## Background
We sell toys through general retailers and want a ready-to-fly quadcopter with propeller guards for beginners aged 14 and up. They fly it in living rooms and, on dry days, over grass. They hit walls, land hard and expect to repair it themselves. The 2.4 GHz handset is a separate project.

The maker is a plastics moulder with a small assembly line. On mouldings as large as the body it cannot reliably fill walls thinner than 0.9 mm. Nobody solders on the final line.

## Goals
- Fly for 7 minutes of lively flying on one charge.
- At full throttle, lift at least 1.5 times the flying weight, with 5 g in reserve for a later camera.
- Let the pilot tell front from rear in the air.
- Let the user take the battery out by hand, without tools, and charge it outside the aircraft.
- Let the user change a broken guard or landing leg by hand, and a motor with a small screwdriver and no soldering.

## Constraints
- Volume: 200,000 a year.
- Size: the 340 mm class, measured corner to corner over everything that sticks out.
- Mass: no more than 105 g ready to fly, battery included.
- Flown level against a flat wall from any side, the guards touch before the blades. A bump at 1 m/s must not push a guard into a blade.
- A flat landing at 2 m/s must do no damage.
- A blocked propeller must not overheat its motor or wiring.
- Factory cost: 8 US dollars, battery included, handset and packing excluded.

The designer's answer:

## What the size and the clock demand

I aim for 80 g. Adding up the pieces at the thinnest wall the shop can fill gives an estimate of about 98 g, so I size for that plus the 5 g camera: 103 g.

- Lift: 1.5 × 0.103 × 9.81 = 1.52 N, or 0.38 N a rotor.
- Landing: ½ × 0.103 × 2² = 0.21 J.
- Bump: ½ × 0.103 × 1² = 0.05 J.

**1. Rotor places.** The rotors stand at x ±67 and y ±65 mm. Neighbours are then at least 130 mm apart, and blades that sweep 112.5 mm pass each other with 17.5 mm to spare. The guards end at 337 mm corner to corner.

**2. Large, slow propellers on geared brushed motors.** A 7 × 20 mm coreless motor gives 0.0007 N m at 42,000 rpm, while these blades ask 0.0038 N m at 6,750 rpm.
- *Direct drive* fails on lift. Torque goes with speed² × diameter⁵, so at 42,000 rpm the motor turns a propeller only about a third as wide. Lift goes with speed² × diameter⁴, which leaves about 0.21 N a rotor against the 0.38 N needed.
- *Brushless motors* could turn the large blades directly, but each needs a three-phase driver. The cost aim rules them out; a brushed motor needs one MOSFET.

One spur stage of 9 and 56 teeth gives 6.22:1.

## Four rotor axes

**3. Torque.** Full throttle gives 0.0007 × 6.22 × 0.9 = 0.0039 N m against 0.0038 needed. Hover asks 0.0025 against 0.0027 that the motor bears for a whole flight. Lively flying, between hover at 10.4 W and full throttle at 24 W, asks about 0.71 × 0.0025 + 0.29 × 0.0038 = 0.0029, so the motor needs better cooling or a higher rating. Each rotor should then lift 0.39 N, an estimate still to be tested.

**4. Shaft and bearings.** A 1.96 mm stainless shaft runs in two oil-filled bronze bushes with their centres 14 mm apart. The tooth load of 0.55 N, overhung below the lower bush, puts 0.83 N on it: 0.21 MPa at 0.69 m/s, or 0.14 MPa·m/s, where such bushes bear over 1. Lift passes from the propeller's cross screw to the shaft, its head, the gear and a washer, and presses the lower bush against its shoulder.

**5. One carrier for motor and shaft.** Seats in both shells would leave the gear centres to the shells' fit. Instead a nylon carrier holds motor and bushes, with a rib between them. Nylon swells in room air and parts the centres slightly, so the teeth start with a close mesh.

## Walls, floors and beginners

**6. Open guards.** A full hoop round each rotor could be only 130 mm across before it met its neighbour, which leaves about 5 mm to the blade tips. An arc on the outer side can have a rim radius of 73 mm, 12 to 15 mm clear of the tips, and weighs less. Each PP guard has three spokes that run low under the blades and climb to the rim. They are 4.4 mm deep at the pod, because the rim is 16.2 mm higher and a level push bends them there. Open gaps of 87 to 101 mm between guards would admit a chair leg or a hand. A PP link, 3 mm wide and 2 mm high, bridges each gap; its slotted eyes snap over the knobs at the rims' ends and come off by hand.

**7. Legs that give.** A stiff leg that yields 2 mm would meet 0.21 J with an average of about 105 N over the four. PP leaf springs have 21 mm before the door's ribs touch the ground. I estimate that they take the landing in 15.5 mm, at 6.6 N a leg: ½ × 26.5 × 0.0155 = 0.21 J. Each leg widens from 9.5 mm at the arm to 14 mm and narrows to 7.5 mm at the foot. If it were nowhere wider than 9.5 mm, the same landing would bend it at about 36 MPa, and PP takes a set from 30. The feet stand about 120 × 117 mm apart.

**8. Plug-in guards and legs.** Each guard slides in from outside and snaps round a screw boss. Each leg has a keyed peg with a barb ramped both ways. Both are meant to pull off by hand. The lower ramp of the leg's barb rises 0.45 mm in 0.45 mm, or 45°; at 72° it would all but lock at a friction of 0.3. Bending the prong clear takes about 4.3 N, so the leg should come free at 4.3 × 1.3 / 0.7 = 8 N.

## A body that is mostly air

**9. Two shells with the arms moulded in.** Separate or folding arms add joints, screws and mass. Two ABS halves closed at a seam make hollow arms 12.5 mm wide and 10 mm deep, with room for the wires. Walls are 0.9 mm.

**10. Cell in the belly.** The flight needs 14.3 W × 0.12 h = 1.72 Wh. A 3.7 V, 550 mAh pouch of 8 × 25 × 40 mm holds 2.04 Wh, or 255 Wh a litre, which high-rate pouches reach. With 500 mAh the flight would end after 6.6 minutes. An end-loaded sleeve would jam on a swollen pouch. A bay that opens downward lets it be pulled out by a tab, and foam on the door gives way as it swells. The door has a hinge in front and a thumb latch behind.

## Current, wires and a blocked rotor

**11. Supply.** Full throttle draws 4 × 1.6 A plus lights and electronics, about 6.6 A. The cell gives 13.7 A, its protection board passes 10 A and its connector 9 A. The slide switch bears only 0.3 A, so it works a MOSFET.

**12. Blocked rotor.** A motor at rest would draw 3.8 A through a 2 A plug. The controller reads each motor's current, holds it to a mean of 2 A and stops all four motors after 0.3 s without rotation.

**13. Wires.** A motor pair runs along one side of each arm and a light pair along the other, pinched in slots below the seam so that the shells close clear of them. Every lead to the board is plugged, except the battery pigtail and the antenna, which are soldered before final assembly. A loop in the pigtail lets the mated battery plug come out of the bay to be parted.

## Making

At this volume hardened moulds pay, and the four corners share theirs.

- **Shells and door, ABS:** parted at or near their flat faces; slides only for lamp holes, hinge holes and knuckles.
- **Carrier and pinion, PA6:** the carrier takes press fits, warmth and bush oil.
- **Gear, acetal:** runs well against nylon; three gates keep it round.
- **Guards, links, legs, gear covers, propellers, caps, PP:** it bends without cracking. The two propeller hands are run in red and white.
- **Lenses:** clear PC.
- **Shaft, 304 stainless:** headed from wire, knurled, drilled and ground.
- **Pads:** die-cut adhesive foam.
- **Board:** four-layer FR4, 30 × 42 mm.
- **Bought:** motors, bushes, washers, hinge pins, cell, connectors, switch, lamps, light strips and 19 tapping screws.

## Assembly

1. Build and test the board. Build each drive aside: carrier, bushes, motor with pinion, shaft with gear, retainer.
2. Stick the end pads into the lower shell. Fit each drive from below with one screw, driven through a hole in the gear.
3. Drop in lenses, light strips, switch and board. Lay the wires and plug them in.
4. Close the upper shell, with its lamps glued in, by nine screws from below. Clip on the gear covers.
5. Push in the guards. Fit propellers, cross screws and caps, red in front. Clip the links to the guards.
6. Fit cell, door and legs.

## Check against the brief

- **340 mm class:** met, 337 mm.
- **105 g:** to be weighed; estimate 98 g, above my own aim of 80 g.
- **Lift 1.5 times:** to be tested; 4 × 0.39 N lifts 159 g, 1.54 times 103 g. The torque margin is only about 3 %, and that at 3.7 V; the cell's sag at 6.6 A is to be worked out, and may call for a stronger motor.
- **Camera reserve:** to be tested with the lift, which includes it; there is no mount yet. Its weight would cut the flight to about 6.7 minutes, so it needs a larger cell.
- **7 minutes:** to be tested; 85 % of 2.04 Wh at 14.3 W gives 7.3 minutes.
- **Guards touch first:** met; the rims stand 18 mm beyond the blades at front and sides. A link closes each gap between guards at blade height. Whether it stays off the blades when the 1 m/s bump lands on its middle is to be tested. I estimate that it bows 21 mm, which leaves 9 mm to the blades, but at about 44 MPa, well over the 30 at which PP takes a set, it would stay bent. It needs (44 / 30)² = 2.2 times the section.
- **1 m/s bump:** to be tested. I estimate 12 N before a spoke meets a blade, but PP takes a set from about 7 N on one spoke: 7 × 16.2 / 3.8 mm³ = 30 MPa. A bump taken by one spoke may therefore leave the guard bent. The blades stay clear only if the rim yields at least 8.6 mm by 12 N, which spends the 0.05 J. Even then 12 N on one spoke gives 51 MPa, so the spokes must be thicker.
- **2 m/s landing:** to be tested; a plain bending sum gives 6.6 × 19.3 / 4.6 mm³ = 28 MPa in the legs, a little below the 30 MPa at which PP takes a set. The weight's own work, 0.016 J, brings that to about 29, so the legs should be wider.
- **Front from rear:** met, by red front propellers and nose lamps.
- **Battery by hand:** met, by the thumb latch, the pull tab and a plug that parts outside the bay.
- **Repairs:** to be tested. A pull of about 8 N should free a leg; what frees a guard, or a motor from its press fit, is still to be worked out. Spare motors must be sold with pinion and plug fitted. A motor costs 13 screws, since all four propellers must come off before the upper shell, and the four gear covers too.
- **Blocked propeller:** to be tested; it rests on firmware that isn't in the model yet.
- **0.9 mm walls, no soldering on the final line:** met; motors, lamps, light strips and switch must reach the line with their leads on.
- **8 dollars:** not costed; parts and labour must be priced before release. Brushed motors, shared moulds and plugged leads serve it.

Open from below, the gears would pick up grass and hair, so each carrier has a clip-on cover underneath. It is 0.6 mm thick and clears the leg by about 3 mm as the foot springs up there in a 2 m/s landing. Four hooks hold it, and it is prised off for the screws behind the gear. The carrier's side windows stay open for air, so a long hair may still find its way in; they need a mesh that still lets the motor cool.

Power grows with weight to the power 1.5, so about 2.4 g on top of 98 g uses up the 0.3 minutes to spare; if the parts weigh more, the cell and its bay must grow.

design.py (build123d, millimetres) builds the pieces and their assembly, and ends with product, the parts list, where each made piece names the folder of its shop programs. Its other words: bodies: what moves as one, the first standing still; joins: how the copies of a body hold; joints: a tree, each at 0 in the pose drawn; after: joints that move first; holds_by: the pair that keeps a setting, or hand, or load; lifted: off the floor for this move; stops: copies that meet at the end of a range; couples: gears, screws, belts and cables; cables: drawn only; order: each copy with the way it comes from, and how far; show: about six seconds of the product at work; comes_out: pulls right out; limbs: a latch, tab or flap that bends as part of its piece; yearly: how many are made in a year; spec: the ratings, loads, sizes and flows of such a product; drives: what moves each axis; tools: tool points with their payload; balances: it walks, flies, swims or balances. Part 1 of 2:

FILE: design.py
"""Toy quadcopter, 340 mm over its guards, with four geared rotors.

x runs to the right, y to the nose. Heights count from the seam between the two shells.
A pod's pieces have the rotor axis as z, and x pointing out along the arm.
"""

import functools
import math

from build123d import *


# ---------------------------------------------------------------- layout
SEAM = 40  # seam above the floor
ROTOR_X, ROTOR_Y, ARM_ANGLE = 67, 65, 43
QUADRANTS = [(1, 1), (-1, 1), (-1, -1), (1, -1)]  # front right, front left, rear left, rear right
BLADE_ANGLES = [-2, -42, 97, 97]
WALL = 0.9
DRAFT, RIB_DRAFT = 3, 0.75
CORNER_RADIUS, ROOT_RADIUS, SEAT_RADIUS = WALL / 2, WALL / 3, 0.2  # inside corners: between walls, at the foot of a rib or boss, and close round a part that sits there
KEEPER_GAP = 0.2  # between a rib of the upper shell and the part that it keeps in its seat

# ---------------------------------------------------------------- skin
ARM_WIDTH, ARM_TOP, ARM_BEVEL = 12.5, 6, 3
HULL_DEPTH, HULL_BEVEL, HULL_LEAN = 4, 1.6, 25  # underside
WAIST_RADIUS, CROTCH_RADIUS, WAIST_RIB_X = 35.5, 6.5, 21
TAIL_HALF, TAIL_END, TAIL_RADIUS = 14.3, -46.3, 6.5
NOTCH_Y, NOTCH_RADIUS = -43, 13
# Right half of the canopy at the seam, tail to nose: x, y, corner radius, lean of the side that follows.
CANOPY = [(12.6, -44.8, 5.5, 5), (13.2, -31, 1, 8), (20.8, -23, 5.5, 11), (20.8, 8.5, 1, 8), (23.4, 12.5, 3, 3),
          (22.8, 40, 3, 3), (21.7, 42, 2, 3), (21, 46.8, 2, 3), (17, 47, 1, 3), (14.8, 50.8, 3, 3), (7.5, 53, 8, 3)]
ROOF, ROOF_CROWN, ROOF_CREASE, ROOF_EDGE = 17, 200, 4, 1.2
NOSE_SEAM, NOSE_SLOPE, TAIL_SEAM, TAIL_SLOPE = 22, 0.2, -29, 0.3
CHEEK_X, CHEEK_SLOPE = 14, 0.65
GROOVE_WIDTH, GROOVE_DEPTH = 0.6, 0.35
GRILLE, GRILLE_DOT = [(-1.4, 46.5), (0, 44), (1.4, 46.5)], 1.4  # x and rear end of the three nose grooves; the dot that each ends in
BROW_X, BROW_END, TAIL_LINE = 6.9, 48.5, 3.2  # the short line beside each lamp; from the tail seam to the line behind it
EYE_X, EYE_Y, EYE_Z, EYE_WIDTH = 10.3, 45.9, 8.8, 4.8
EYE_CORNER = [(9, 47), (12.9, 43), (12.9, 47)]  # the shallow point in which each lamp's scoop runs out
POD_RADIUS, DECK = 11.5, 7
DOME_X, DOME_RADIUS, DOME_TOP = -9.9, 5.7, 11.3
VENT_ANGLE, VENT_AT, VENT_SIZE = 112, 8.1, (4, 3.2)
POD_WINDOW = (3.2, 5, (5.4, 2.8))  # x, y and size of two more ways for the downwash, through the pod's ring and its carrier's floor
KEEL = [(14.3, -29.7, 1.4), (14.3, 39.2, 1.4)]  # right half of the battery box
KEEL_DEPTH, KEEL_LEAN = 15.4, 1

# ---------------------------------------------------------------- screws
SCREW_D, SCREW_LENGTH, PILOT_D, CLEAR_D, BOSS_D, WELL_D = 1.7, 6, 1.35, 2.1, 3.6, 3.7
CLAMP, PILOT_DEPTH, COLLAR = 2, 5, 1.2  # plastic under a head; hole in a boss; height of a locating collar
ARM_SCREW_X, NOSE_SCREW_Y, NOSE_SCREW_Z = -57, 43, 6.2
POD_SCREW_RADIUS, CARRIER_SCREW_ANGLE, CARRIER_BOSS = 5.1, 120, 3.2  # each pod's two screws go in through the holes of its main gear

# ---------------------------------------------------------------- drive
MODULE, PINION_TEETH, GEAR_TEETH = 0.3, 9, 56
PINION_SHIFT, GEAR_SHIFT = 0.4, -0.25  # the mesh is close when new, because the nylon carrier swells in room air and parts the centres
PINION_BACKLASH, GEAR_BACKLASH = 0.03, 0.055
RATIO = GEAR_TEETH / PINION_TEETH
MOTOR_X = -MODULE * (PINION_TEETH + GEAR_TEETH) / 2
MOTOR_D, MOTOR_LENGTH, MOTOR_SHAFT_D, MOTOR_SHAFT_OUT, MOTOR_Z = 7, 20, 1, 4, -12.5  # 720 coreless motor
MOTOR_PRESS, BARREL_D, BARREL_TOP, MOTOR_LIP, MOTOR_GRIP = 0.1, 8.8, 1, 0.8, 4.5
BARREL_WINDOWS = [(46, 2.8), (-46, 2.8), (180, 7)]  # direction from the motor's axis, width
PINION_Z, PINION_WIDTH, PINION_BORE = -16.3, 3, 0.95
GEAR_Z, GEAR_WIDTH, GEAR_WEB, GEAR_RIM_D, GEAR_HUB_D, GEAR_HUB = -16, 1.8, 0.9, 14.2, 4.2, 6.3
GEAR_HOLES, GEAR_HOLE_D = 6, 3.5
BUSH_BORE, BUSH_D, BUSH_LENGTH, BUSH_PRESS, BUSH_PROUD = 2, 4, 2, 0.1, 0.2  # sintered bush 2 x 4 x 2
WASHER_BORE, WASHER_D, WASHER_T, END_PLAY = 2.2, 5, 0.3, 0.4  # ISO 7089 M2
LOWER_BUSH_Z = GEAR_Z + GEAR_HUB + WASHER_T + END_PLAY
UPPER_BUSH_Z = LOWER_BUSH_Z + 14
RETAINER_Z, RETAINER_BORE, RETAINER_D, RETAINER_T = UPPER_BUSH_Z + BUSH_LENGTH, 1.9, 4, 0.5  # push-on washer for a 2 mm shaft
TUBE_D, TUBE_BORE, TUBE_LEAD, TIE_WALL = 5.7, 3.2, 0.35, 1.1
SKIRT_RADIUS, SKIRT_Z, SKIRT_RING = 10.4, -16.9, 3.1
SKIRT_WINDOWS = [(26, 38), (76, 38), (122, 30)]  # direction to either side, and the angle that it spans
COVER_T, COVER_HOOK = 0.6, (0.7, 3, 0.4)  # the gear cover's plate; thickness, width and catch of its hooks
SHAFT_D = 1.96
SHAFT_TOP, SHAFT_HEAD_D, SHAFT_HEAD, KNURL_D, KNURL_LENGTH = 15.5, 3, 0.6, 2.08, 4.5
SHAFT_FLAT, SHAFT_FLAT_Z, SHAFT_TIP = 0.65, 10.5, 0.8  # the flat's distance from the axis, and where it starts; length of the tapered tip
CROSS_Z, CROSS_SCREW_D, CROSS_SCREW_LENGTH, CROSS_PILOT_D, CROSS_HOLE_D = 14, 1.2, 5, 1, 1.25

# ---------------------------------------------------------------- propeller and guard
BLADE_Z, BLADE_EDGE, TIP_CORNER = 19.2, 0.6, 2.5  # height of the leading edge; land at both edges
# Blade stations: radius, leading edge, trailing edge, drop of the trailing edge, camber, thickness.
BLADE = [(1.2, 3.9, -3.3, 1.0, 0.1, 1.8), (14.2, 4.1, -12.6, 6.0, 0.9, 1.1), (56.2, 4.1, -6.6, 1.9, 0.5, 0.8)]
HUB_D, HUB_Z, HUB_TOP, STEM_D, STEM_FLAT, STEM_BORE = 8.4, 16.3, 20.3, 5.6, 2.4, 2.04
STEM_Z = RETAINER_Z + RETAINER_T + 0.2
CAP_D, CAP_HEIGHT, CAP_SPIGOT_D, CAP_SPIGOT, CAP_PRESS = 7.4, 3.8, 5.6, 3.3, 0.1
CAP_SOCKET, CAP_BEAD, CAP_BEAD_Z = 2.8, 0.12, 1.1  # depth of the socket; the ring that snaps into it, and its height over the floor
RIM_RADIUS, RIM_Z, RIM_WIDTH, RIM_HEIGHT, RIM_ANGLE = 73, 18.5, 3.3, 2.2, 49
KNOB_RADIUS, KNOB_ANGLE, KNOB_D, NUB = 70.2, 59, 4, 2.3
LINK_SIZE, LINK_EYE_D, LINK_SLOT, LINK_SLOT_ANGLE, LINK_PLAY = (3, 2), 7.3, 2.8, 35, 0.05  # the slot in each eye lets the rim's end through
SPOKE_ANGLE, SPOKE_WIDTH, SPOKE_SLOPE, SPOKE_BEND, SPOKE_CREST = 46.5, 2, 50, 28, 2.5
SPOKE_DEPTH, SPOKE_END_DEPTH = 4.4, 2.1  # from the pod to the bend, and at the rim
SPOKES, SHOULDER = [(-SPOKE_ANGLE, 5), (0, 8), (SPOKE_ANGLE, 5)], 1.6  # direction and width of each shoulder at the pod; its thickness
PEEP_AT, PEEP_SIZE = 8.9, (2.3, 2.9)  # the deck's window over each of the guard's tongues
TONGUE_Y, TONGUE_WIDTH, TONGUE_TIP, TONGUE_TOP, TONGUE_PLAY = 8, 2, 1.5, 4.6, 0.1  # the two side tongues
FORK_GAP, FORK_THROAT, FORK_PRONG, FORK_CROTCH, FORK_TIP = BOSS_D + 0.2, 2.7, 1.2, 10, 3  # the middle tongue, which snaps round the pod's screw boss
SPOKE_Z = TONGUE_TOP / 2

# ---------------------------------------------------------------- legs and lights
LEG_X, LEG_PEG, LEG_PEG_SIZE = -49.5, 5.5, (5.9, 3.2)
LEG_SOCKET, LEG_PLAY, PRONG_SIZE, PRONG_SLOT, PRONG_BARB, PRONG_RAMP = HULL_DEPTH, 0.1, (1.1, 2.2), 0.7, 0.45, 0.45  # the peg's catch
LEG_HEIGHT = SEAM - HULL_DEPTH
# Leg stations: share of the height, splay, width
LEG = [(0, 0, 9.5, 6.4), (0.1, 2.5, 12.5, 4.2), (0.25, 8, 14, 3.7), (0.4, 14.3, 14, 3.3), (0.55, 20.7, 13.5, 2.9),
       (0.7, 27.1, 12, 2.5), (0.85, 33.5, 9.5, 2.1), (1, 40, 7.5, 1.8)]
LENS_X, LENS_SIZE, LENS_PROUD, LENS_WALL = -28.5, (15, 5), 0.6, 1
STRIP_SIZE, STRIP_POSTS = (15, 4.6, 0.6), (-31.5, -24)
WIRE_D, WIRE_LANE, WIRE_Z, WIRE_PINCH = 0.7, 4.1, -1.2, 0.04  # a pair lies along each side of an arm, in slots below the seam
COMBS, COMB_WALL = (LEG_X - 3.45, LEG_X + 3.45), 1  # the two slotted ribs, which are also the ends of the leg's socket
GUIDE_X, GUIDE_Z = -17.2, 3  # the fork that holds the pair at its motor
LAMP_CLIP = (-1.4, 25, 12.8)  # where the canopy holds the lamps' four wires
LAMP_D, LAMP_HOLE_D = 3, 3.1  # 3 mm LED

# ---------------------------------------------------------------- bay, door and electrics
CELL_SIZE = (25, 42, 8)  # 802540 pouch cell, 2 longer for its protection board
BAY_HALF, BAY_REAR, BAY_FRONT = 13.1, -28.2, 38
BAY_WINDOWS = [(0, -12.7, 19, 13.4), (0, -10.6, 24, 9.2), (0, 0, 24, 8), (0, 10.6, 24, 9.2), (0, 13.5, 19, 15), (-4.7, 34.8, 14, 4.4)]  # x, y and size of the gaps between the bay's bars
CELL_Y, CELL_EDGE, CELL_GRIP, END_WALL, LEAD_GAP = 2.7, 1, 0.2, 1.2, 3.6  # the cell is lightly gripped between two padded walls; its lead passes the front one
CELL_TAB, TAB_SLANT = (9, 22, 0.2), 5  # the tape that it is pulled out by, folded under it between the door's pads
DOOR_PLAY, KNUCKLE_RADIUS, KNUCKLE_WIDTH, HINGE_GAP = 0.2, 1.8, 3.6, 3
HINGE_Y, HINGE_Z = BAY_FRONT - HINGE_GAP, KNUCKLE_RADIUS - KEEL_DEPTH
DOOR_SWING = 2 * math.degrees(math.atan2(HINGE_GAP, KNUCKLE_RADIUS))
PIN_D, PIN_LENGTH, PIN_END, PIN_PRESS = 1.5, 6, 15.1, 0.015  # the knurl does the gripping
LATCH_WIDTH, LATCH_LEG, LATCH_TOP, LATCH_CATCH, LATCH_LEAN, LATCH_SWING, THUMB = 10, 1.6, -0.9, 0.7, 4.5, 6, 1.8
LATCH_ROOT, LATCH_BEND, SILL_Z = BAY_REAR + DOOR_PLAY + 2 * LATCH_LEG + 2.6, LATCH_LEG + 0.6, 1.5 - KEEL_DEPTH
DOOR_RIB, GUSSET, DOOR_VENTS = 1.4, 11, (20.5, -14.5)
DOOR_RIB_LINE = [(-20, 0), (2.6, 2.2), (22.6, 3.6), (29, 3.6), (31.6, 0)]  # y and depth under the door
PAD_SIZE, PAD_CORNER, PAD_PITCH, DOOR_PAD, END_PAD = (7, 20), 2, 17, 3, 2  # soft foam; the door's pads give a further 1 mm to a swollen cell
END_WALLS = [(CELL_Y + side * (CELL_SIZE[1] / 2 - CELL_GRIP + END_PAD + END_WALL / 2), gap) for side, gap in ((1, LEAD_GAP), (-1, 0))]
BOARD_SIZE, BOARD_Z, BOARD_HOLES, BOARD_HOLE_D = (30, 42, 0.8), 2.7, (24, 36), 2
BOARD_TOP, BOARD_CORNER, BOARD_PIN_D = BOARD_Z + BOARD_SIZE[2], 2, BOARD_HOLE_D - 0.25
MOTOR_SOCKET, LIGHT_SOCKET, LAMP_SOCKET, SWITCH_SOCKET = (11.3, 10.4), (12, 3.2), (5.3, 18), (-5.4, -18)
PIGTAIL_PADS, ANTENNA_PAD = [(-7.2, 18), (-2.6, 18)], (6.5, -18.8)
# Plug families: pitch, socket length, width and height, height when mated.
JST_PH, JST_SH = (2, 5.9, 4.5, 6, 8), (1, 4, 2.9, 4.25, 6.3)
POWER_SIZE, POWER_INSERT, POWER_GRIP, POWER_PITCH = (3.4, 6, 7), 4, 5, 2  # BT2.0 in-line socket; how far its plug goes in and stands out
POWER_AT = (-2.5, 29, -HULL_DEPTH - POWER_SIZE[1] / 2)  # the mated pair lies across the bay ahead of the cell, and can be drawn 25 mm out
PIGTAIL_D, PIGTAIL_GRIP_Y, PIGTAIL_WINDOW = 1.2, 23.5, (8.3, 8)  # the slotted rib that takes its pull; x and size of its window in the bay's roof
SWITCH_Y, SWITCH_SIZE, SWITCH_TRAVEL, SWITCH_KNOB, SWITCH_PITCH = -37.8, (8.6, 3.7, 3.5), 2, 1.5, 2.5  # SS12D00

UP, DOWN = (Align.CENTER, Align.CENTER, Align.MIN), (Align.CENTER, Align.CENTER, Align.MAX)
ARMS = [Pos(sx * ROTOR_X, sy * ROTOR_Y) * Rot(0, 0, sy * (ARM_ANGLE if sx > 0 else 180 - ARM_ANGLE)) for sx, sy in QUADRANTS]


# ================================================================ shared geometry
def tan(degrees):
    return math.tan(math.radians(degrees))


def polar(radius, degrees):
    return radius * math.cos(math.radians(degrees)), radius * math.sin(math.radians(degrees))


def on_arms(*places):
    """The given places of a pod's frame, on each of the four arms."""
    return [arm * place for arm in ARMS for place in places]


POD_SCREW = Pos(POD_SCREW_RADIUS, 0)  # through carrier and lower shell into the upper shell
CARRIER_SCREW = Pos(*polar(POD_SCREW_RADIUS, CARRIER_SCREW_ANGLE))  # into the lower shell, so that the drives stay on it when it is open
PEEPS = [Rot(0, 0, angle) * Pos(PEEP_AT, 0) for angle, _ in SPOKES]
VENTS = [Rot(0, 0, side * VENT_ANGLE) * Pos(VENT_AT, 0) for side in (1, -1)]
ARM_SCREWS, NOSE_SCREW = on_arms(Pos(ARM_SCREW_X, 0)), Pos(0, NOSE_SCREW_Y, NOSE_SCREW_Z)
SHELL_SCREWS = [*ARM_SCREWS, NOSE_SCREW]
BOARD_POSTS = [Pos(sx * BOARD_HOLES[0] / 2, sy * BOARD_HOLES[1] / 2) for sx, sy in QUADRANTS]
BOARD_PINS, BOARD_SCREWS = BOARD_POSTS[::2], BOARD_POSTS[1::2]
POD_WINDOWS = [Pos(POD_WINDOW[0], side * POD_WINDOW[1]) for side in (1, -1)]
FRONT_KNOB, SIDE_KNOB = [(ARMS[0] * Pos(*polar(KNOB_RADIUS, side * KNOB_ANGLE))).position for side in (1, -1)]  # the two ends of the front right guard


def outline(half, z, inset):
    """A symmetric plan at height z from its right half (x, y, radius), tail to nose; inset is one size, or one for each side."""
    corners = [Vector(x, y) for x, y, *_ in half] + [Vector(-x, y) for x, y, *_ in half[::-1]]
    radii = [row[2] for row in half + half[::-1]]
    insets = inset + inset[-2::-1] + inset[:1] if isinstance(inset, list) else [inset] * len(corners)
    ways = [(b - a).normalized() for a, b in zip(corners, corners[1:] + corners[:1])]
    arcs = []
    for k, corner in enumerate(corners):
        before, after = ways[k - 1], ways[k]
        turn = math.atan2(before.cross(after).Z, before.dot(after))
        point = corner + (after * insets[k - 1] - before * insets[k]) / math.sin(turn) + Vector(0, 0, z)
        radius = max(radii[k] - math.copysign((insets[k - 1] + insets[k]) / 2, turn), 0.4)
        run, bulge = radius * abs(math.tan(turn / 2)), radius * (1 / math.cos(turn / 2) - 1)
        arcs.append((point - before * run, point + (after - before).normalized() * bulge, point + after * run))
    edges = []
    for arc, following in zip(arcs, arcs[1:] + arcs[:1]):
        edges += [Edge.make_three_point_arc(*arc), Edge.make_line(arc[2], following[0])]
    return Face(Wire(edges))


def post(diameter, z0, z1, draft=RIB_DRAFT):
    """A round boss or core of that diameter at z0, which narrows toward z1."""
    way = Plane((0, 0, z0), z_dir=(0, 0, z1 - z0))
    return Solid.make_cone(diameter / 2, diameter / 2 - abs(z1 - z0) * tan(draft), abs(z1 - z0), way)


def rib(length, width, z0, z1, draft=RIB_DRAFT):
    """A rib or core of that size at z0, which narrows toward z1."""
    less = 2 * abs(z1 - z0) * tan(draft)
    ends = [Wire.make_rect(length, width, Plane.XY.offset(z0)), Wire.make_rect(length - less, width - less, Plane.XY.offset(z1))]
    return Solid.make_loft(ends, ruled=True)


def pilot(z0, z1):
    """The cored hole for a tapping screw, PILOT_D across at half its depth."""
    return post(PILOT_D + abs(z1 - z0) * tan(RIB_DRAFT), z0, z1)


def wire_slot(width, z, way=1):
    """The slot through a rib that lies along y, of that width at the height z of its wires. way: 1 opens upward, -1 downward."""
    core = rib(1.5, width - 1.4 * tan(DRAFT), z - 0.7 * way, z + 2.5 * way, -DRAFT)
    return core.fillet(SEAT_RADIUS, ShapeList(level_edges(core, z - 0.7 * way)).sort_by(Axis.Y)[::3])


def level_edges(part, z):
    return [e for e in part.edges() if all(abs((e @ t).Z - z) < 1e-4 for t in (0, 0.5, 1))]


def seat(core, z):
    """A core whose edges at the height z are rounded, and with them the floor of the seat that it leaves."""
    return core.fillet(SEAT_RADIUS, level_edges(core, z))


def corners(shape, hollow=True):
    """The edges at which two faces meet at an angle: the hollow ones, or else the ridges."""
    sides, found = {}, []
    for face in shape.faces():
        for edge in face.edges():
            sides.setdefault(edge, []).append(face)
    for edge, faces in sides.items():
        first, last = (face.normal_at(edge @ 0.5) for face in (faces[0], faces[-1]))
        if first.get_angle(last) > 15 and (first.cross(last).dot(edge % 0.5) < 0) == hollow:
            found.append(edge)
    return found


def footed(core, z):
    """A rib with its root radius, on a strip of the wall whose face is at the height z."""
    size = core.bounding_box().size
    whole = core + Pos(0, 0, z) * Box(size.X + 3 * ROOT_RADIUS, size.Y + 3 * ROOT_RADIUS, WALL, align=DOWN, mode=Mode.PRIVATE)
    return whole.fillet(ROOT_RADIUS, corners(whole))


def room_corners(room):
    """The edges of the room inside a shell, which become the shell's inside corners."""
    return [edge for edge in corners(room, hollow=False) if abs((edge @ 0.5).Z) > 0.01]


# ================================================================ skin; "under" gives the surface that far below it
def frame_plan():
    """Right half of the X: tail, rear arm, waist and front arm."""
    along, across = Vector(*polar(1, ARM_ANGLE)), Vector(*polar(ARM_WIDTH / 2, ARM_ANGLE + 90))
    inner, outer = Vector(ROTOR_X, ROTOR_Y) + across, Vector(ROTOR_X, ROTOR_Y) - across
    crotch = inner - along * ((inner.X - TAIL_HALF) / along.X)
    waist = outer - along * (outer.Y / along.Y)
    end = ARM_WIDTH / 2 - 0.5
    return [(TAIL_HALF, TAIL_END, TAIL_RADIUS), (crotch.X, -crotch.Y, CROTCH_RADIUS), (inner.X, -inner.Y, end), (outer.X, -outer.Y, end),
            (waist.X, 0, WAIST_RADIUS), (outer.X, outer.Y, end), (inner.X, inner.Y, end), (crotch.X, crotch.Y, CROTCH_RADIUS)]


def frame(under, height, bevel, way):
    """Arms, waist and tail of one shell: a drafted side, a bevel and a flat. way: 1 up, -1 down."""
    top, knee = height - under, height - bevel - under * tan(22.5)
    side = under + knee * tan(DRAFT)
    with BuildPart() as part:
        loft([outline(frame_plan(), way * z, inset) for z, inset in ((0, under), (knee, side), (top, side + top - knee))], ruled=True)
        fillet(level_edges(part, way * knee) + level_edges(part, way * top), 0.6 * bevel + 0.7 - under)
    return part.part


def roof(under):
    """All that lies beneath the crowned roof, which falls from its two seams toward nose and tail."""
    reach, sections = 30, []
    for y, drop in ((TAIL_SEAM - reach, reach * TAIL_SLOPE), (TAIL_SEAM, 0), (NOSE_SEAM, 0), (NOSE_SEAM + 2 * reach, 2 * reach * NOSE_SLOPE)):
        crown = ROOF - 1.05 * under - drop
        eaves = crown - reach ** 2 / (2 * ROOF_CROWN)
        with BuildSketch(Plane.XZ.offset(-y)) as section:
            with BuildLine():
                ThreePointArc((-reach, eaves), (0, crown), (reach, eaves))
                Polyline((reach, eaves), (reach, crown - reach), (-reach, crown - reach), (-reach, eaves))
            make_face()
        sections.append(section.sketch.face())
    with BuildPart() as part:
        loft(sections, ruled=True)
    return part.part


def canopy(under):
    with BuildPart() as part:
        loft([outline(CANOPY, z, [1.02 * under + z * tan(row[3]) for row in CANOPY]) for z in (0, ROOF + 1)], ruled=True)
        add(roof(under), mode=Mode.INTERSECT)
        for side in (1, -1):
            normal = Vector(side * CHEEK_SLOPE, NOSE_SLOPE, 1).normalized()
            crease = Vector(side * CHEEK_X, NOSE_SEAM, ROOF - CHEEK_X ** 2 / (2 * ROOF_CROWN))
            split(bisect_by=Plane(crease - normal * under, z_dir=normal), keep=Keep.BOTTOM)
        tops = [e for f in part.faces() if f.normal_at().Z > 0.5 for e in f.edges()]
        fillet([e for e in part.edges() if tops.count(e) == 2], ROOF_CREASE - under)
        tops = [e for f in part.faces() if f.normal_at().Z > 0.5 for e in f.edges()]
        fillet([e for e in tops if tops.count(e) == 1], CORNER_RADIUS if under else ROOF_EDGE)
    return part.part


def knoll(radius, height, edge, under):
    """A drafted round with a rounded top edge: a pod, or the dome over a motor."""
    with BuildPart() as part:
        add(post(2 * (radius - under), 0, height - under, 2))
        fillet(level_edges(part, height - under), max(edge - under, CORNER_RADIUS))
    return part.part


def tail_notch(under, way):
    depth = way * (ROOF + 2)
    grown = NOTCH_RADIUS + under
    return Pos(0, NOTCH_Y - NOTCH_RADIUS) * Solid.make_cone(grown, grown + abs(depth) * tan(DRAFT), abs(depth), Plane((0, 0, 0), z_dir=(0, 0, way)))


def eye_scoop(under):
    """The trough that a nose lamp lies in, open to the top and the front. It is round at the back outside, and flat inside for the lamp's flange."""
    half, lean = EYE_WIDTH / 2 + under, 7 * tan(DRAFT)
    back = Plane.XZ.offset(-(EYE_Y - 2 * under if under else EYE_Y + half))
    with BuildPart() as part:
        with BuildSketch(back) as side:
            with BuildLine():
                RadiusArc((0, EYE_Z - half), (half, EYE_Z), -half)
                Polyline((half, EYE_Z), (half + lean, EYE_Z + 7), (0, EYE_Z + 7), (0, EYE_Z - half))
            make_face()
        extrude(side.sketch, amount=-12)
        mirror(about=Plane.YZ)
        if under:
            split(bisect_by=Plane((0, EYE_Y - under, EYE_Z), z_dir=(0, 1, tan(RIB_DRAFT))))
        else:
            revolve(side.sketch, Axis(back.origin, (0, 0, 1)), -180)
    return part.part


@functools.cache
def upper_skin(under):
    with BuildPart() as part:
        add(frame(under, ARM_TOP, ARM_BEVEL, 1))
        add(canopy(under))
        with Locations(*ARMS):
            add(knoll(POD_RADIUS, DECK, 1.2, under))
        with Locations(*on_arms(Pos(DOME_X, 0))):
            add(knoll(DOME_RADIUS, DOME_TOP, 2.4, under))
        add(tail_notch(under, 1), mode=Mode.SUBTRACT)
        with Locations((EYE_X, 0), (-EYE_X, 0)):
            add(eye_scoop(under), mode=Mode.SUBTRACT)
    return part.part


def keel(under):
    """The battery box."""
    with BuildPart() as part:
        loft([outline(KEEL, -z, under + z * tan(KEEL_LEAN)) for z in (0, KEEL_DEPTH - under)], ruled=True)
    return part.part


def bay(under):
    size = (2 * BAY_HALF + 6 * under, BAY_FRONT - BAY_REAR + 2 * under)
    return Pos(0, (BAY_FRONT + BAY_REAR) / 2) * rib(*size, -KEEL_DEPTH, under - HULL_DEPTH)


def carrier_room(under):
    """The room that a motor carrier takes beneath its pod ring. The arm's end wall is thicker beside the barrel, where the ring joins it."""
    with BuildPart() as part:
        for x, radius in ((0, POD_RADIUS + 0.2 + 2.5 * under), (MOTOR_X, BARREL_D / 2 + 0.3 + under)):
            core = Pos(x, 0) * post(2 * radius, -HULL_DEPTH - 1, under - WALL, 1)
            add(core if under else seat(core, -WALL))
    return part.part


def belly(under):
    """The hull beneath the canopy."""
    with BuildPart() as part:
        loft([outline(CANOPY, -z, 1.1 * under + z * tan(HULL_LEAN)) for z in (0, HULL_DEPTH - under)], ruled=True)
        if under:
            fillet(level_edges(part, under - HULL_DEPTH), CORNER_RADIUS)
    return part.part


@functools.cache
def lower_skin(under):
    with BuildPart() as part:
        add(frame(under, HULL_DEPTH, HULL_BEVEL, -1))
        add(belly(under))
        add(keel(under))
        add(tail_notch(under, -1), mode=Mode.SUBTRACT)
        add(bay(under), mode=Mode.SUBTRACT)
        with Locations(*ARMS):
            add(carrier_room(under), mode=Mode.SUBTRACT)
    return part.part


# ================================================================ shells
def roof_lines(spread, under):
    """The cross seams and the lines about the lamps, widened by spread and cut down to that depth."""
    nose, width = CANOPY[-1][1] + 2, GROOVE_WIDTH + 2 * spread
    with BuildPart() as part:
        with BuildSketch():
            with Locations((0, NOSE_SEAM - 1), (0, TAIL_SEAM + 1)):
                Rectangle(2 * CHEEK_X + 3, width)
            with Locations((0, TAIL_SEAM + 1 - TAIL_LINE)):
                Rectangle(2 * CHEEK_X, width)
            for x, start in (*GRILLE, (BROW_X, BROW_END), (-BROW_X, BROW_END)):
                with Locations((x, start - spread)):
                    SlotOverall(nose - start, width, rotation=90, align=(Align.MIN, Align.CENTER))
            with Locations(*GRILLE):
                Circle(GRILLE_DOT / 2 + spread)
            corner = Polygon(*EYE_CORNER, align=None, mode=Mode.PRIVATE)
            corner = offset(corner, spread + GROOVE_WIDTH / 2, mode=Mode.PRIVATE)
            add([corner, corner.mirror(Plane.YZ)])
        extrude(amount=2 * ROOF)
        add(roof(under), mode=Mode.SUBTRACT)
        if not spread:  # the cross seams have round bottoms
            fillet([e for e in part.edges() if e.length > 2 * CHEEK_X - 1 and (e @ 0.5).Z < ROOF], SEAT_RADIUS)
    return part.part


def tongue_slots():
    """The three parallel ways into a pod for the guard's tongues."""
    outside, ways = POD_RADIUS + 1, [(0, FORK_GAP + 2 * FORK_PRONG, FORK_CROTCH - 1), *((side * TONGUE_Y, TONGUE_WIDTH, TONGUE_TIP) for side in (1, -1))]
    return [Pos((inside + outside) / 2, y) * rib(outside - inside, width + 2.5 * TONGUE_PLAY, 0, TONGUE_TOP + TONGUE_PLAY) for y, width, inside in ways]


def make_upper_shell():
    with BuildPart() as inside:  # bosses and ribs
        with Locations(*on_arms(POD_SCREW), NOSE_SCREW):
            add(post(BOSS_D, 0, ROOF, -RIB_DRAFT))
        with Locations(*ARM_SCREWS):  # with a lead-in for their collars
            add(turned((0, 0), (BOSS_D / 2 - 0.3, 0), (BOSS_D / 2, 0.5), (BOSS_D / 2 + ROOF * tan(RIB_DRAFT), ROOF), (0, ROOF)))
        with Locations(*on_arms(POD_SCREW)):  # holds the guard's fork down
            add(rib(0.9, FORK_GAP + 2 * FORK_PRONG, TONGUE_TOP + TONGUE_PLAY, DECK, -RIB_DRAFT))
        with Locations(*on_arms(*[Pos(TONGUE_TIP + 1.2, side * (TONGUE_Y + 0.4)) for side in (1, -1)])):  # guides the end of each side tongue
            add(rib(0.9, TONGUE_WIDTH + 3.2, 0, DECK, -RIB_DRAFT))
        with Locations(Pos(*LAMP_CLIP[:2]) * Rot(0, 0, 90)):
            add(rib(0.9, 4 * WIRE_D + 2.2, LAMP_CLIP[2] - 1.2, ROOF, -RIB_DRAFT))
        with Locations(*on_arms(*[Pos(x, 0) for x in STRIP_POSTS])):
            add(rib(0.9, 2.4, KEEPER_GAP, ARM_TOP, -RIB_DRAFT))
        with GridLocations(2 * WAIST_RIB_X, 1, 2, 1):
            add(rib(3.4, 0.9, 0, ARM_TOP, -RIB_DRAFT))
        with Locations(*[(side * (SWITCH_SIZE[0] / 2 - 0.6), SWITCH_Y) for side in (1, -1)]):
            add(rib(0.9, SWITCH_SIZE[1] - 0.6, SWITCH_SIZE[2] + WALL - HULL_DEPTH + KEEPER_GAP, ROOF, -RIB_DRAFT))
        with Locations(*on_arms(Pos(MOTOR_X + MOTOR_D / 2 + 0.3, 0))):  # keeps the motor down in its barrel
            add(rib(4, 0.9, MOTOR_Z + MOTOR_LENGTH + KEEPER_GAP, DOME_TOP, -RIB_DRAFT))
    with BuildPart() as room:
        add(upper_skin(WALL))
        fillet(room_corners(room.part), ROOT_RADIUS)
        add(inside.part, mode=Mode.SUBTRACT)
        fillet(room_corners(room.part), ROOT_RADIUS)
        add(roof_lines(WALL, WALL + GROOVE_DEPTH), mode=Mode.SUBTRACT)
    with BuildPart() as part:
        add(upper_skin(0))
        fillet(corners(part.part), CORNER_RADIUS)
        add(room.part, mode=Mode.SUBTRACT)
        add(roof_lines(0, GROOVE_DEPTH), mode=Mode.SUBTRACT)
        add(Pos(*LAMP_CLIP[:2]) * Rot(0, 0, 90) * wire_slot(4 * WIRE_D - WIRE_PINCH, LAMP_CLIP[2], -1), mode=Mode.SUBTRACT)
        with BuildSketch(Plane.XY.offset(DECK - 2 * WALL)):  # each deck: room for the carrier's tube, windows over the tongues, vents
            with Locations(*ARMS):
                Circle(TUBE_D / 2 + 0.2)
            with Locations(*on_arms(*PEEPS)):
                RectangleRounded(*PEEP_SIZE, 0.7)
            with Locations(*on_arms(*VENTS)):
                RectangleRounded(*VENT_SIZE, 1)
        extrude(amount=3 * WALL, mode=Mode.SUBTRACT)
        with Locations(*ARMS):
            add(tongue_slots(), mode=Mode.SUBTRACT)
        with Locations(*SHELL_SCREWS):
            add(pilot(0, PILOT_DEPTH), mode=Mode.SUBTRACT)
        with Locations(*on_arms(POD_SCREW)):
            add(pilot(0, DECK - WALL), mode=Mode.SUBTRACT)
        with Locations(*[(side * EYE_X, EYE_Y, EYE_Z) for side in (1, -1)]):
            Cylinder(LAMP_HOLE_D / 2, 4 * WALL, rotation=(90, 0, 0), mode=Mode.SUBTRACT)
    return part.part


def leg_socket(grow):
    """The outline round a leg's peg and its narrower prong, which keys it with the foot outward."""
    length, width = LEG_PEG_SIZE
    with BuildSketch() as socket:
        with Locations((-length / 2 - grow, 0)):
            RectangleRounded(length - PRONG_SIZE[0] - PRONG_SLOT + 2 * grow, width + 2 * grow, 0.6 + grow, align=(Align.MIN, Align.CENTER))
        with Locations((length / 2 + grow, 0)):
            RectangleRounded(length / 2, PRONG_SIZE[1] + 2 * grow + 0.2, SEAT_RADIUS, align=(Align.MAX, Align.CENTER))
    return socket.sketch


def screw_well(under):
    """The hole that sinks a shell screw's head."""
    return post(WELL_D + 2 * under, -CLAMP + under, -KEEL_DEPTH - NOSE_SCREW_Z - 1, -RIB_DRAFT)


def latch_gap():
    """The opening in the bay's rear wall, whose sill the door's barb hooks over."""
    return Pos(0, BAY_REAR - 0.6) * rib(LATCH_WIDTH + 1, 1.6, SILL_Z, WALL - HULL_DEPTH, -DRAFT)


def make_lower_shell():
    """The underside is."""
    floor = WALL - HULL_DEPTH
    with BuildPart() as inside:  # ribs and screw wells
        with Locations(*ARM_SCREWS):
            add(post(WELL_D + 2 * WALL, 0, floor, -RIB_DRAFT))
        with Locations(*on_arms(*[Pos(x, 0) for x in COMBS])):
            add(rib(COMB_WALL, ARM_WIDTH - 0.5, 0, floor, -RIB_DRAFT))
        with Locations(*on_arms(Pos(LEG_X, 0))):
            add(rib(COMBS[1] - COMBS[0], LEG_PEG_SIZE[1] + 2 * COMB_WALL, 0, floor, -RIB_DRAFT))
        with Locations(*on_arms(Pos((ARM_SCREW_X + COMBS[0]) / 2, 0))):  # ties each leg's socket to the screw beside it
            add(rib(COMBS[0] - ARM_SCREW_X, 0.9, 0, floor, -RIB_DRAFT))
        with GridLocations(2 * (BAY_HALF + 7), 12, 2, 2):
            add(rib(10, 0.9, -0.5, floor, -RIB_DRAFT))
    with BuildPart() as room:
        add(lower_skin(WALL))
        fillet(room_corners(room.part), CORNER_RADIUS)
        add(inside.part, mode=Mode.SUBTRACT)
        fillet(room_corners(room.part), ROOT_RADIUS)
    with BuildPart() as posts:  # what stands free on the floor
        add(NOSE_SCREW * post(WELL_D + 2 * WALL, 0, floor - NOSE_SCREW_Z, -RIB_DRAFT))
        with Locations(*on_arms(Pos(GUIDE_X, 0))):
            add(rib(0.9, 2 * WIRE_D + 2.2, GUIDE_Z + 1.2, floor, -RIB_DRAFT))
        with Locations(*BOARD_SCREWS):
            add(post(BOSS_D, BOARD_Z, floor, -RIB_DRAFT))
        with Locations(*BOARD_PINS):  # crossed ribs, each with a pin that locates the board
            add([rib(BOSS_D, 0.9, BOARD_Z, floor, -RIB_DRAFT), rib(0.9, BOSS_D, BOARD_Z, floor, -RIB_DRAFT)])
        fillet(corners(posts.part), WALL)
        with Locations((0, SWITCH_Y)):  # switch pocket
            add(rib(SWITCH_SIZE[0] + 2.3, SWITCH_SIZE[1] + 2.3, floor, -0.5))
        with Locations((sum(x for x, _ in PIGTAIL_PADS) / 2, PIGTAIL_GRIP_Y)):  # pinches the pigtail's wires, so that no pull reaches the board
            add(rib(PIGTAIL_PADS[1][0] - PIGTAIL_PADS[0][0] + PIGTAIL_D + 2.2, 1.2, WIRE_Z + 2, floor, -RIB_DRAFT))
    with BuildPart() as part:
        add(lower_skin(0))
        with GridLocations(2 * KEEL[0][0], 1, 2, 1), Locations((0, HINGE_Y)):  # bosses for the hinge pins
            add(rib(2 * (PIN_END + 0.2 - KEEL[0][0]), 4.2, -HULL_DEPTH, -KEEL_DEPTH))
        for y, gap in END_WALLS:  # they stop the cell over its whole width, and the rear one stops the door
            add(Pos(-gap / 2, y) * rib(2 * BAY_HALF + 0.6 - gap, END_WALL, -HULL_DEPTH, -HULL_DEPTH - CELL_SIZE[2] - 0.3 if gap else WALL - KEEL_DEPTH))
        add(Pos(POWER_AT[0] + 1, POWER_AT[1] + POWER_SIZE[0] / 2 + 0.65) * rib(8, 1, -HULL_DEPTH, POWER_AT[2] - 1))  # the mated plug is tucked in behind this rib
        fillet([e for e in corners(part.part) if e.bounding_box().max.Z > -HULL_DEPTH - 1], CORNER_RADIUS)  # the end walls' tips stay square, for the door
        add(room.part, mode=Mode.SUBTRACT)
        add(posts.part)
        fillet([e for e in corners(part.part) if (e @ 0.5).Z > -HULL_DEPTH], ROOT_RADIUS)
        with Locations(*ARMS):  # pod rings
            Cylinder(POD_RADIUS, WALL, align=DOWN)
        with Locations(*on_arms(CARRIER_SCREW)):
            add(post(BOSS_D, 0, CARRIER_BOSS))
        fillet([e for e in level_edges(part, 0) if e.geom_type == GeomType.CIRCLE and abs(e.radius - BOSS_D / 2) < 0.01], SEAT_RADIUS)
        with Locations(*on_arms(CARRIER_SCREW)):
            add(pilot(-WALL, CARRIER_BOSS), mode=Mode.SUBTRACT)
        with Locations(*ARM_SCREWS):  # collars that locate the upper shell's bosses
            add(post(WELL_D + 2 * WALL, 0, COLLAR) - seat(post(BOSS_D + 0.1, 0, COLLAR, -12), 0))
        with Locations(*BOARD_PINS):
            add(turned((0, BOARD_Z), (BOARD_PIN_D / 2 + 0.03, BOARD_Z), (BOARD_PIN_D / 2, BOARD_TOP + 0.2), (BOARD_PIN_D / 2 - 0.3, BOARD_TOP + 0.8), (0, BOARD_TOP + 0.8)))
        add(Pos(0, SWITCH_Y) * seat(rib(SWITCH_SIZE[0] + 0.3, SWITCH_SIZE[1] + 0.3, floor, 0, -RIB_DRAFT), floor), mode=Mode.SUBTRACT)
        with Locations(*on_arms(*[Pos(x, side * WIRE_LANE) for x in COMBS for side in (1, -1)], Pos(GUIDE_X, 0, GUIDE_Z - WIRE_Z))):  # each slot pinches a pair of wires
            add(wire_slot(2 * WIRE_D - WIRE_PINCH, WIRE_Z), mode=Mode.SUBTRACT)
        with Locations(*[Pos(x, PIGTAIL_GRIP_Y) * Rot(0, 0, 90) for x, _ in PIGTAIL_PADS]):
            add(wire_slot(PIGTAIL_D - WIRE_PINCH, WIRE_Z), mode=Mode.SUBTRACT)
        with BuildSketch(Plane.XY.offset(floor)):  # windows in the floor
            for x, y, *size in BAY_WINDOWS:
                with Locations((x, y)):
                    RectangleRounded(*size, 1)
            with Locations((PIGTAIL_WINDOW[0], POWER_AT[1] + 2.3)):
                RectangleRounded(PIGTAIL_WINDOW[1], PIGTAIL_WINDOW[1], 1.5)
            with Locations((0, BAY_REAR + 3.3)):
                RectangleRounded(LATCH_WIDTH + 2.4, 5.4, CORNER_RADIUS)
            with Locations((0, SWITCH_Y)):
                Rectangle(SWITCH_KNOB + SWITCH_TRAVEL + 0.8, SWITCH_KNOB + 0.6)
            with Locations(*on_arms(Pos(LENS_X, 0))):
                SlotOverall(LENS_SIZE[0] + 0.2, LENS_SIZE[1] + 0.2)
        extrude(amount=-WALL, mode=Mode.SUBTRACT)
        add(latch_gap(), mode=Mode.SUBTRACT)
        with BuildSketch():  # each pod ring: pilot for the carrier's tube, its barrel, the pod's screw and vents
            with Locations(*ARMS):
                Circle(TUBE_D / 2 + 0.15)
            with Locations(*on_arms(Pos(MOTOR_X, 0))):
                Circle(BARREL_D / 2 + 0.1)
            with Locations(*on_arms(Pos(MOTOR_X / 2, 0))):
                Rectangle(-MOTOR_X, 4)
            with Locations(*on_arms(POD_SCREW)):
                Circle(CLEAR_D / 2)
            with Locations(*on_arms(*[vent * Pos(0.6, 0) for vent in VENTS])):
                RectangleRounded(VENT_SIZE[0] - 1.2, VENT_SIZE[1], 1)
            with Locations(*on_arms(*POD_WINDOWS)):
                SlotOverall(*POD_WINDOW[2])
        extrude(amount=-2 * WALL, mode=Mode.SUBTRACT)
        with BuildSketch(Plane.XY.offset(-HULL_DEPTH)):
            with Locations(*on_arms(Pos(LEG_X, 0))):
                add(leg_socket(LEG_PLAY / 2))
        extrude(amount=LEG_SOCKET, mode=Mode.SUBTRACT)
        with Locations(*SHELL_SCREWS):
            add(seat(screw_well(0), -CLAMP), mode=Mode.SUBTRACT)
            Cylinder(CLEAR_D / 2, CLAMP, align=DOWN, mode=Mode.SUBTRACT)
        with Locations(*BOARD_SCREWS):
            add(pilot(BOARD_Z, BOARD_Z + BOARD_SIZE[2] - SCREW_LENGTH - 0.55), mode=Mode.SUBTRACT)
        with Locations((0, HINGE_Y, HINGE_Z)):
            Cylinder(PIN_D / 2 + 0.1, 4 * BAY_HALF, rotation=(0, 90, 0), mode=Mode.SUBTRACT)
    return part.part


def latch_line():
    """The middle of the latch's U in the YZ plane: up the inner leg, over the crest, down the outer leg."""
    inner, crest = WALL - KEEL_DEPTH, LATCH_TOP - LATCH_BEND
    root, rear = LATCH_ROOT - LATCH_LEG / 2, BAY_REAR + DOOR_PLAY + LATCH_LEG / 2
    front, back, shoulder = root - (crest - inner) * tan(DRAFT), rear + (crest - inner) * tan(LATCH_LEAN), LATCH_TOP - LATCH_LEG
    return [(root, inner), (front, crest), (front - 0.4, shoulder), ((front + back) / 2, LATCH_TOP - LATCH_LEG / 2), (back + 0.4, shoulder), (back, crest), (rear, inner)]


def make_battery_door():
    half, inner, rear, leg = BAY_HALF - DOOR_PLAY, WALL - KEEL_DEPTH, BAY_REAR + DOOR_PLAY, LATCH_LEG
    _, (front, crest), *_, (back, _), _ = latch_line()
    front, back, barb, brace = front + leg / 2, back - leg / 2, SILL_Z + DOOR_PLAY, HINGE_Z + 2.6
    web = footed(rib(DOOR_RIB, 4 * BAY_FRONT, inner, 0) + rib(DOOR_RIB, 4 * BAY_FRONT, inner, inner - 5), inner)  # the section of a gusset and its rib
    with BuildPart() as part:
        with BuildSketch(Plane.XY.offset(-KEEL_DEPTH)) as plate:
            with Locations((0, rear)):
                Rectangle(2 * half, HINGE_Y + KNUCKLE_RADIUS - rear, align=(Align.CENTER, Align.MIN))
            fillet(plate.vertices().group_by(Axis.Y)[0], WALL)
            with Locations((0, LATCH_ROOT - leg / 3)):  # room for the latch
                RectangleRounded(LATCH_WIDTH + 2.4, 10, CORNER_RADIUS, align=(Align.CENTER, Align.MAX), mode=Mode.SUBTRACT)
        extrude(amount=WALL)
        with BuildSketch(Plane.YZ) as latch:  # a U spring with a ramped barb and a thumb tab; its legs meet before it is overstrained
            with BuildLine():
                Polyline((front, crest), (LATCH_ROOT, inner), (LATCH_ROOT + 1, inner), (LATCH_ROOT + 1, -KEEL_DEPTH), (LATCH_ROOT - leg, -KEEL_DEPTH), (LATCH_ROOT - leg, inner), (front - leg, crest))
                ThreePointArc((front - leg, crest), ((front + back) / 2, LATCH_TOP - leg - 0.1), (back + leg, crest))
                Polyline((back + leg, crest), (rear + leg, inner), (rear + leg, -KEEL_DEPTH - THUMB), (rear, -KEEL_DEPTH - THUMB), (rear, barb),
                         (BAY_REAR - LATCH_CATCH, barb), (BAY_REAR - LATCH_CATCH, barb + 0.5), (rear + 3.3 * tan(LATCH_LEAN), inner + 3.3), (back, crest))
                ThreePointArc((back, crest), ((front + back) / 2, LATCH_TOP - 0.1), (front, crest))
            make_face()
            for corner, radius in (((LATCH_ROOT, inner), CORNER_RADIUS), ((rear, barb), SEAT_RADIUS)):
                fillet(latch.vertices().sort_by_distance(corner)[0], radius)
        spring = extrude(amount=LATCH_WIDTH, both=True, mode=Mode.PRIVATE)
        add(spring & (rib(LATCH_WIDTH, 4 * BAY_FRONT, inner, 0) + rib(LATCH_WIDTH, 4 * BAY_FRONT, inner, inner - 2 * THUMB)))
        with BuildSketch(Plane.YZ.offset(half)):
            with Locations((HINGE_Y, HINGE_Z)):
                Circle(KNUCKLE_RADIUS)
                Polygon((KNUCKLE_RADIUS, 0), (-KNUCKLE_RADIUS, 0), (-KNUCKLE_RADIUS - 0.2, -KNUCKLE_RADIUS), (KNUCKLE_RADIUS, -KNUCKLE_RADIUS), align=None)
                Circle((PIN_D - PIN_PRESS) / 2, mode=Mode.SUBTRACT)
        lug = extrude(amount=-KNUCKLE_WIDTH, mode=Mode.PRIVATE)
        lug -= rib(2 * (half - KNUCKLE_WIDTH), 4 * BAY_FRONT, -KEEL_DEPTH, 0, -1)
        with BuildSketch(Plane.YZ):  # a gusset inside and a rib outside carry a push on the open door to the knuckle
            Polygon((HINGE_Y - 1, inner), (HINGE_Y - 1, brace), (HINGE_Y - 5, brace), (HINGE_Y - GUSSET, inner), *[(y, -KEEL_DEPTH - depth) for y, depth in DOOR_RIB_LINE], align=None)
        lug += Pos(half - DOOR_RIB, 0) * web & extrude(amount=half, both=True, mode=Mode.PRIVATE)
        add([lug, lug.mirror(Plane.YZ)])
        add(Pos(0, HINGE_Y - KNUCKLE_RADIUS + 0.4) * footed(rib(2 * (half - DOOR_RIB), 1.1, inner, brace), inner))  # cross rib behind the stop
        fillet([e for e in level_edges(part, -KEEL_DEPTH) if abs((e @ 0.5).X) > half - 0.01], ROOT_RADIUS)  # the open door clears the bay's round corners
        with BuildSketch(Plane.XY.offset(-KEEL_DEPTH)):  # vents at both ends of the cell
            with Locations(*[(0, y) for y in DOOR_VENTS]), GridLocations(3, 1, 7, 1):
                SlotOverall(8, 1.4, rotation=90)
        extrude(amount=WALL, mode=Mode.SUBTRACT)
    return part.part


def pad(thickness):
    with BuildPart() as part:
        with BuildSketch():
            RectangleRounded(*PAD_SIZE, PAD_CORNER)
        extrude(amount=thickness)
    return part.part


def make_cell_pad():
    return pad(DOOR_PAD)


def make_end_pad():
    return pad(END_PAD)


def make_arm_lens():
    """A tub that stands through the arm's floor, its shoulder inside and the light strip on its rim.."""
    length, width = LENS_SIZE
    bottom, floor, top = -HULL_DEPTH - LENS_PROUD, WALL - HULL_DEPTH, -STRIP_SIZE[2]
    with BuildPart() as part:
        with BuildSketch(Plane.XY.offset(floor)):
            SlotOverall(length, width)
        extrude(amount=bottom - floor, taper=1)
        fillet(level_edges(part, bottom), 0.8)
        with BuildSketch(Plane.XY.offset(floor)):
            SlotOverall(length + 1.2, width + 1.2)
        extrude(amount=top - floor, taper=1)
        with BuildSketch(Plane.XY.offset(top)):
            SlotOverall(length - 2 * LENS_WALL, width - 2 * LENS_WALL)
        extrude(amount=bottom + LENS_WALL - top, taper=1, mode=Mode.SUBTRACT)
        with BuildSketch(Plane.XY.offset(top)):
            SlotOverall(length - 0.9, width - 0.9)
        extrude(amount=floor + LENS_WALL - top, taper=1, mode=Mode.SUBTRACT)
    return part.part


# ================================================================ drive
def skirt_windows():
    """The windows of the carrier's cup, open through its floor and closed below by a ring.."""
    sill = SKIRT_Z + SKIRT_RING
    with BuildPart() as part:
        with BuildSketch(Plane.XY.offset(-WALL)):
            for angle, span in SKIRT_WINDOWS:
                with Locations(Rot(0, 0, angle), Rot(0, 0, -angle)):
                    Polygon(*[polar(SKIRT_RADIUS + reach, side * span / 2) for reach, side in ((-3, -1), (3, -1), (3, 1), (-3, 1))], align=None)
        extrude(amount=sill + WALL, taper=DRAFT)
        add(post(2 * (SKIRT_RADIUS - 1.6), -WALL, sill, -DRAFT), mode=Mode.SUBTRACT)
    return part.part


def barrel_windows():
    """They lay the motor's can open to the air, from its seat upward.."""
    return [Pos(MOTOR_X, 0) * Rot(0, 0, angle) * Pos(MOTOR_D / 2, 0) * rib(width / 2 + 1.6, width, BARREL_TOP, MOTOR_Z + MOTOR_GRIP, DRAFT) for angle, width in BARREL_WINDOWS]

def make_motor_carrier():
    """A cup under the pod that guards the gear, with the rotor's bearing tube and the motor's barrel."""
    floor, lip = -2 * WALL, MOTOR_Z - MOTOR_LIP
    low, high = LOWER_BUSH_Z + BUSH_PROUD, RETAINER_Z - BUSH_PROUD
    seat, bush_seat = (MOTOR_D - MOTOR_PRESS) / 2, (BUSH_D - BUSH_PRESS) / 2
    with BuildPart() as part:
        add(post(2 * SKIRT_RADIUS, -WALL, SKIRT_Z))
        add(post(2 * (SKIRT_RADIUS - 1), floor, SKIRT_Z, -RIB_DRAFT), mode=Mode.SUBTRACT)
        add(skirt_windows(), mode=Mode.SUBTRACT)
        add(post(TUBE_D + 0.1, -WALL, high))
        chamfer(level_edges(part, high), TUBE_LEAD)
        add(post(TUBE_D, floor, low))
        with Locations((MOTOR_X, 0)):
            add(post(BARREL_D, -WALL, BARREL_TOP, 2))
            add(post(BARREL_D, -WALL, SKIRT_Z))
        with BuildPart(mode=Mode.SUBTRACT):  # room for the mesh
            add(Pos(MOTOR_X, 0) * post(MOTOR_D - 0.1, lip, SKIRT_Z, -1))
            add(post(MODULE * GEAR_TEETH + 1.8, lip, SKIRT_Z, -1))
        barrel_side, tube_side = MOTOR_X + (BARREL_D - WALL) / 2, (WALL - TUBE_D) / 2
        with Locations(((barrel_side + tube_side) / 2, 0)):  # ties barrel to tube, down to the lower bush's seat, and so holds the gears' centres
            add(rib(tube_side - barrel_side, TIE_WALL, floor, LOWER_BUSH_Z + BUSH_LENGTH))
        with BuildSketch(Plane.XZ):  # grips the can's front end, with a lead-in above and a lip below
            lead = MOTOR_Z + MOTOR_GRIP
            with Locations((MOTOR_X, 0)):
                Polygon((0, lip), (2.3, lip), (2.3, MOTOR_Z), (seat, MOTOR_Z), (seat, lead), (seat + 0.07, lead + 0.5),
                        (seat + 0.2, BARREL_TOP - 0.3), (seat + 0.33, BARREL_TOP), (0, BARREL_TOP), align=None)
        revolve(axis=Axis((MOTOR_X, 0, 0), (0, 0, 1)), mode=Mode.SUBTRACT)
        add(barrel_windows(), mode=Mode.SUBTRACT)
        with BuildSketch(Plane.XZ):  # two bush seats with shoulders
            under, over = LOWER_BUSH_Z + BUSH_LENGTH, UPPER_BUSH_Z
            Polygon((0, low), (bush_seat + 0.2, low), (bush_seat, low + 0.3), (bush_seat, under), (TUBE_BORE / 2 + 0.09, under), (TUBE_BORE / 2 - 0.09, over),
                    (bush_seat, over), (bush_seat, high - 0.3), (bush_seat + 0.2, high), (0, high), align=None)
        revolve(axis=Axis.Z, mode=Mode.SUBTRACT)
        with BuildSketch(Plane.XY.offset(-WALL)):
            with Locations(POD_SCREW, CARRIER_SCREW):
                Circle(CLEAR_D / 2)
            with Locations(*POD_WINDOWS):
                SlotOverall(*POD_WINDOW[2])
        extrude(amount=-WALL, mode=Mode.SUBTRACT)
    return part.part


def make_gear_cover():
    """A plate under the carrier that keeps grass and hair off the gears. Its hooks snap over the sills of four windows."""
    low, sill, face = SKIRT_Z - COVER_T, SKIRT_Z + SKIRT_RING, SKIRT_RADIUS - 0.1
    thickness, width, catch = COVER_HOOK
    with BuildPart() as part:
        with BuildSketch(Plane.XY.offset(SKIRT_Z)):
            Circle(SKIRT_RADIUS)
            with Locations((MOTOR_X, 0)):
                Circle(BARREL_D / 2)
        extrude(amount=-COVER_T)
        with BuildSketch(Plane.XZ):  # a hook, ramped both ways
            Polygon((face - 2, low), (face + thickness, low), (face + thickness, sill + 1), (face + 0.1, sill + 1), (face - catch, sill + catch),
                    (face, sill), (face, SKIRT_Z), (face - 2, SKIRT_Z), align=None)
        hook = extrude(amount=width / 2, both=True, mode=Mode.PRIVATE)
        add([Rot(0, 0, side * angle) * hook for angle, _ in SKIRT_WINDOWS[::2] for side in (1, -1)])
    return part.part


def spur(teeth, shift, backlash):
    """An involute outline, 20 degrees, with a tooth on +x."""
    pitch, pressure = MODULE * teeth / 2, math.radians(20)
    base, root, tip = pitch * math.cos(pressure), pitch - MODULE * (1.25 - shift), pitch + MODULE * (0.9 + shift)
    thickness = MODULE * (math.pi / 2 + 2 * shift * math.tan(pressure)) - backlash

    def flank(radius, side, turn):
        roll = math.acos(min(base / radius, 1))
        half = thickness / (2 * pitch) + math.tan(pressure) - pressure - math.tan(roll) + roll
        return polar(radius, turn + side * math.degrees(half))

    start, step, edges = max(base, root), 360 / teeth, []
    for turn in (k * step for k in range(teeth)):
        for side in (-1, 1):
            edges.append(Edge.make_three_point_arc(*(flank(r, side, turn) for r in (start, (start + tip) / 2, tip))))
            if root < base:
                edges.append(Edge.make_line(flank(root, side, turn), flank(base, side, turn)))
        edges.append(Edge.make_line(flank(tip, -1, turn), flank(tip, 1, turn)))
        edges.append(Edge.make_line(flank(root, 1, turn), flank(root, -1, turn + step)))
    return Face(Wire(edges))


def make_main_gear():
    with BuildPart() as part:
        extrude(spur(GEAR_TEETH, GEAR_SHIFT, GEAR_BACKLASH), amount=GEAR_WIDTH, dir=(0, 0, 1))
        add(post(GEAR_RIM_D, 0, GEAR_WIDTH - GEAR_WEB, 5), mode=Mode.SUBTRACT)
        add(post(GEAR_HUB_D, GEAR_WIDTH, GEAR_HUB))
        add(post(GEAR_HUB_D, GEAR_WIDTH, 0))
        with PolarLocations(POD_SCREW_RADIUS, GEAR_HOLES):
            Cylinder(GEAR_HOLE_D / 2, GEAR_WIDTH, align=UP, mode=Mode.SUBTRACT)
        Cylinder(BUSH_BORE / 2, GEAR_HUB, align=UP, mode=Mode.SUBTRACT)
        add(post(BUSH_BORE + 0.4, 0, 0.4, 30), mode=Mode.SUBTRACT)
    return part.part


def make_pinion():
    with BuildPart() as part:
        extrude(spur(PINION_TEETH, PINION_SHIFT, PINION_BACKLASH), amount=PINION_WIDTH, dir=(0, 0, 1))
        Cylinder(PINION_BORE / 2, PINION_WIDTH, align=UP, mode=Mode.SUBTRACT)
        add(post(PINION_BORE + 0.25, PINION_WIDTH, PINION_WIDTH - 0.35, 22), mode=Mode.SUBTRACT)
        add(post(PINION_BORE + 0.25, 0, 0.35, 22), mode=Mode.SUBTRACT)
    return part.part


def shaft_profile(journal):
    """Half the shaft's section: head, knurled seat for the gear, journal, and a tapered tip."""
    head, seat = GEAR_Z - SHAFT_HEAD, GEAR_Z + KNURL_LENGTH
    return [(0, head), (SHAFT_HEAD_D / 2 - 0.2, head), (SHAFT_HEAD_D / 2, head + 0.2), (SHAFT_HEAD_D / 2, GEAR_Z), (KNURL_D / 2, GEAR_Z), (KNURL_D / 2, seat),
            (journal / 2, seat + 0.2), (journal / 2, SHAFT_TOP - SHAFT_TIP), (journal / 2 - 0.25, SHAFT_TOP), (0, SHAFT_TOP)]


def make_rotor_shaft():
    with BuildPart() as part:
        with BuildSketch(Plane.XZ):
            Polygon(*shaft_profile(SHAFT_D), align=None)
        revolve(axis=Axis.Z)
        with Locations((0, SHAFT_FLAT, SHAFT_FLAT_Z)):  # clocks and drives the propeller
            Box(SHAFT_D, SHAFT_D, SHAFT_TOP, align=(Align.CENTER, Align.MIN, Align.MIN), mode=Mode.SUBTRACT)
        with Locations((0, 0, CROSS_Z)):
            Cylinder(CROSS_HOLE_D / 2, 2 * SHAFT_D, rotation=(90, 0, 0), mode=Mode.SUBTRACT)
    return part.part


# ================================================================ propellers
def camber_line(station, hand, share, above=0.0):
    """The point of a blade's station at that share of the chord from the leading edge."""
    radius, lead, trail, drop, camber, _ = station
    return Vector(radius, hand * (lead + (trail - lead) * share), BLADE_Z - drop * share + 4 * camber * share * (1 - share) + above)
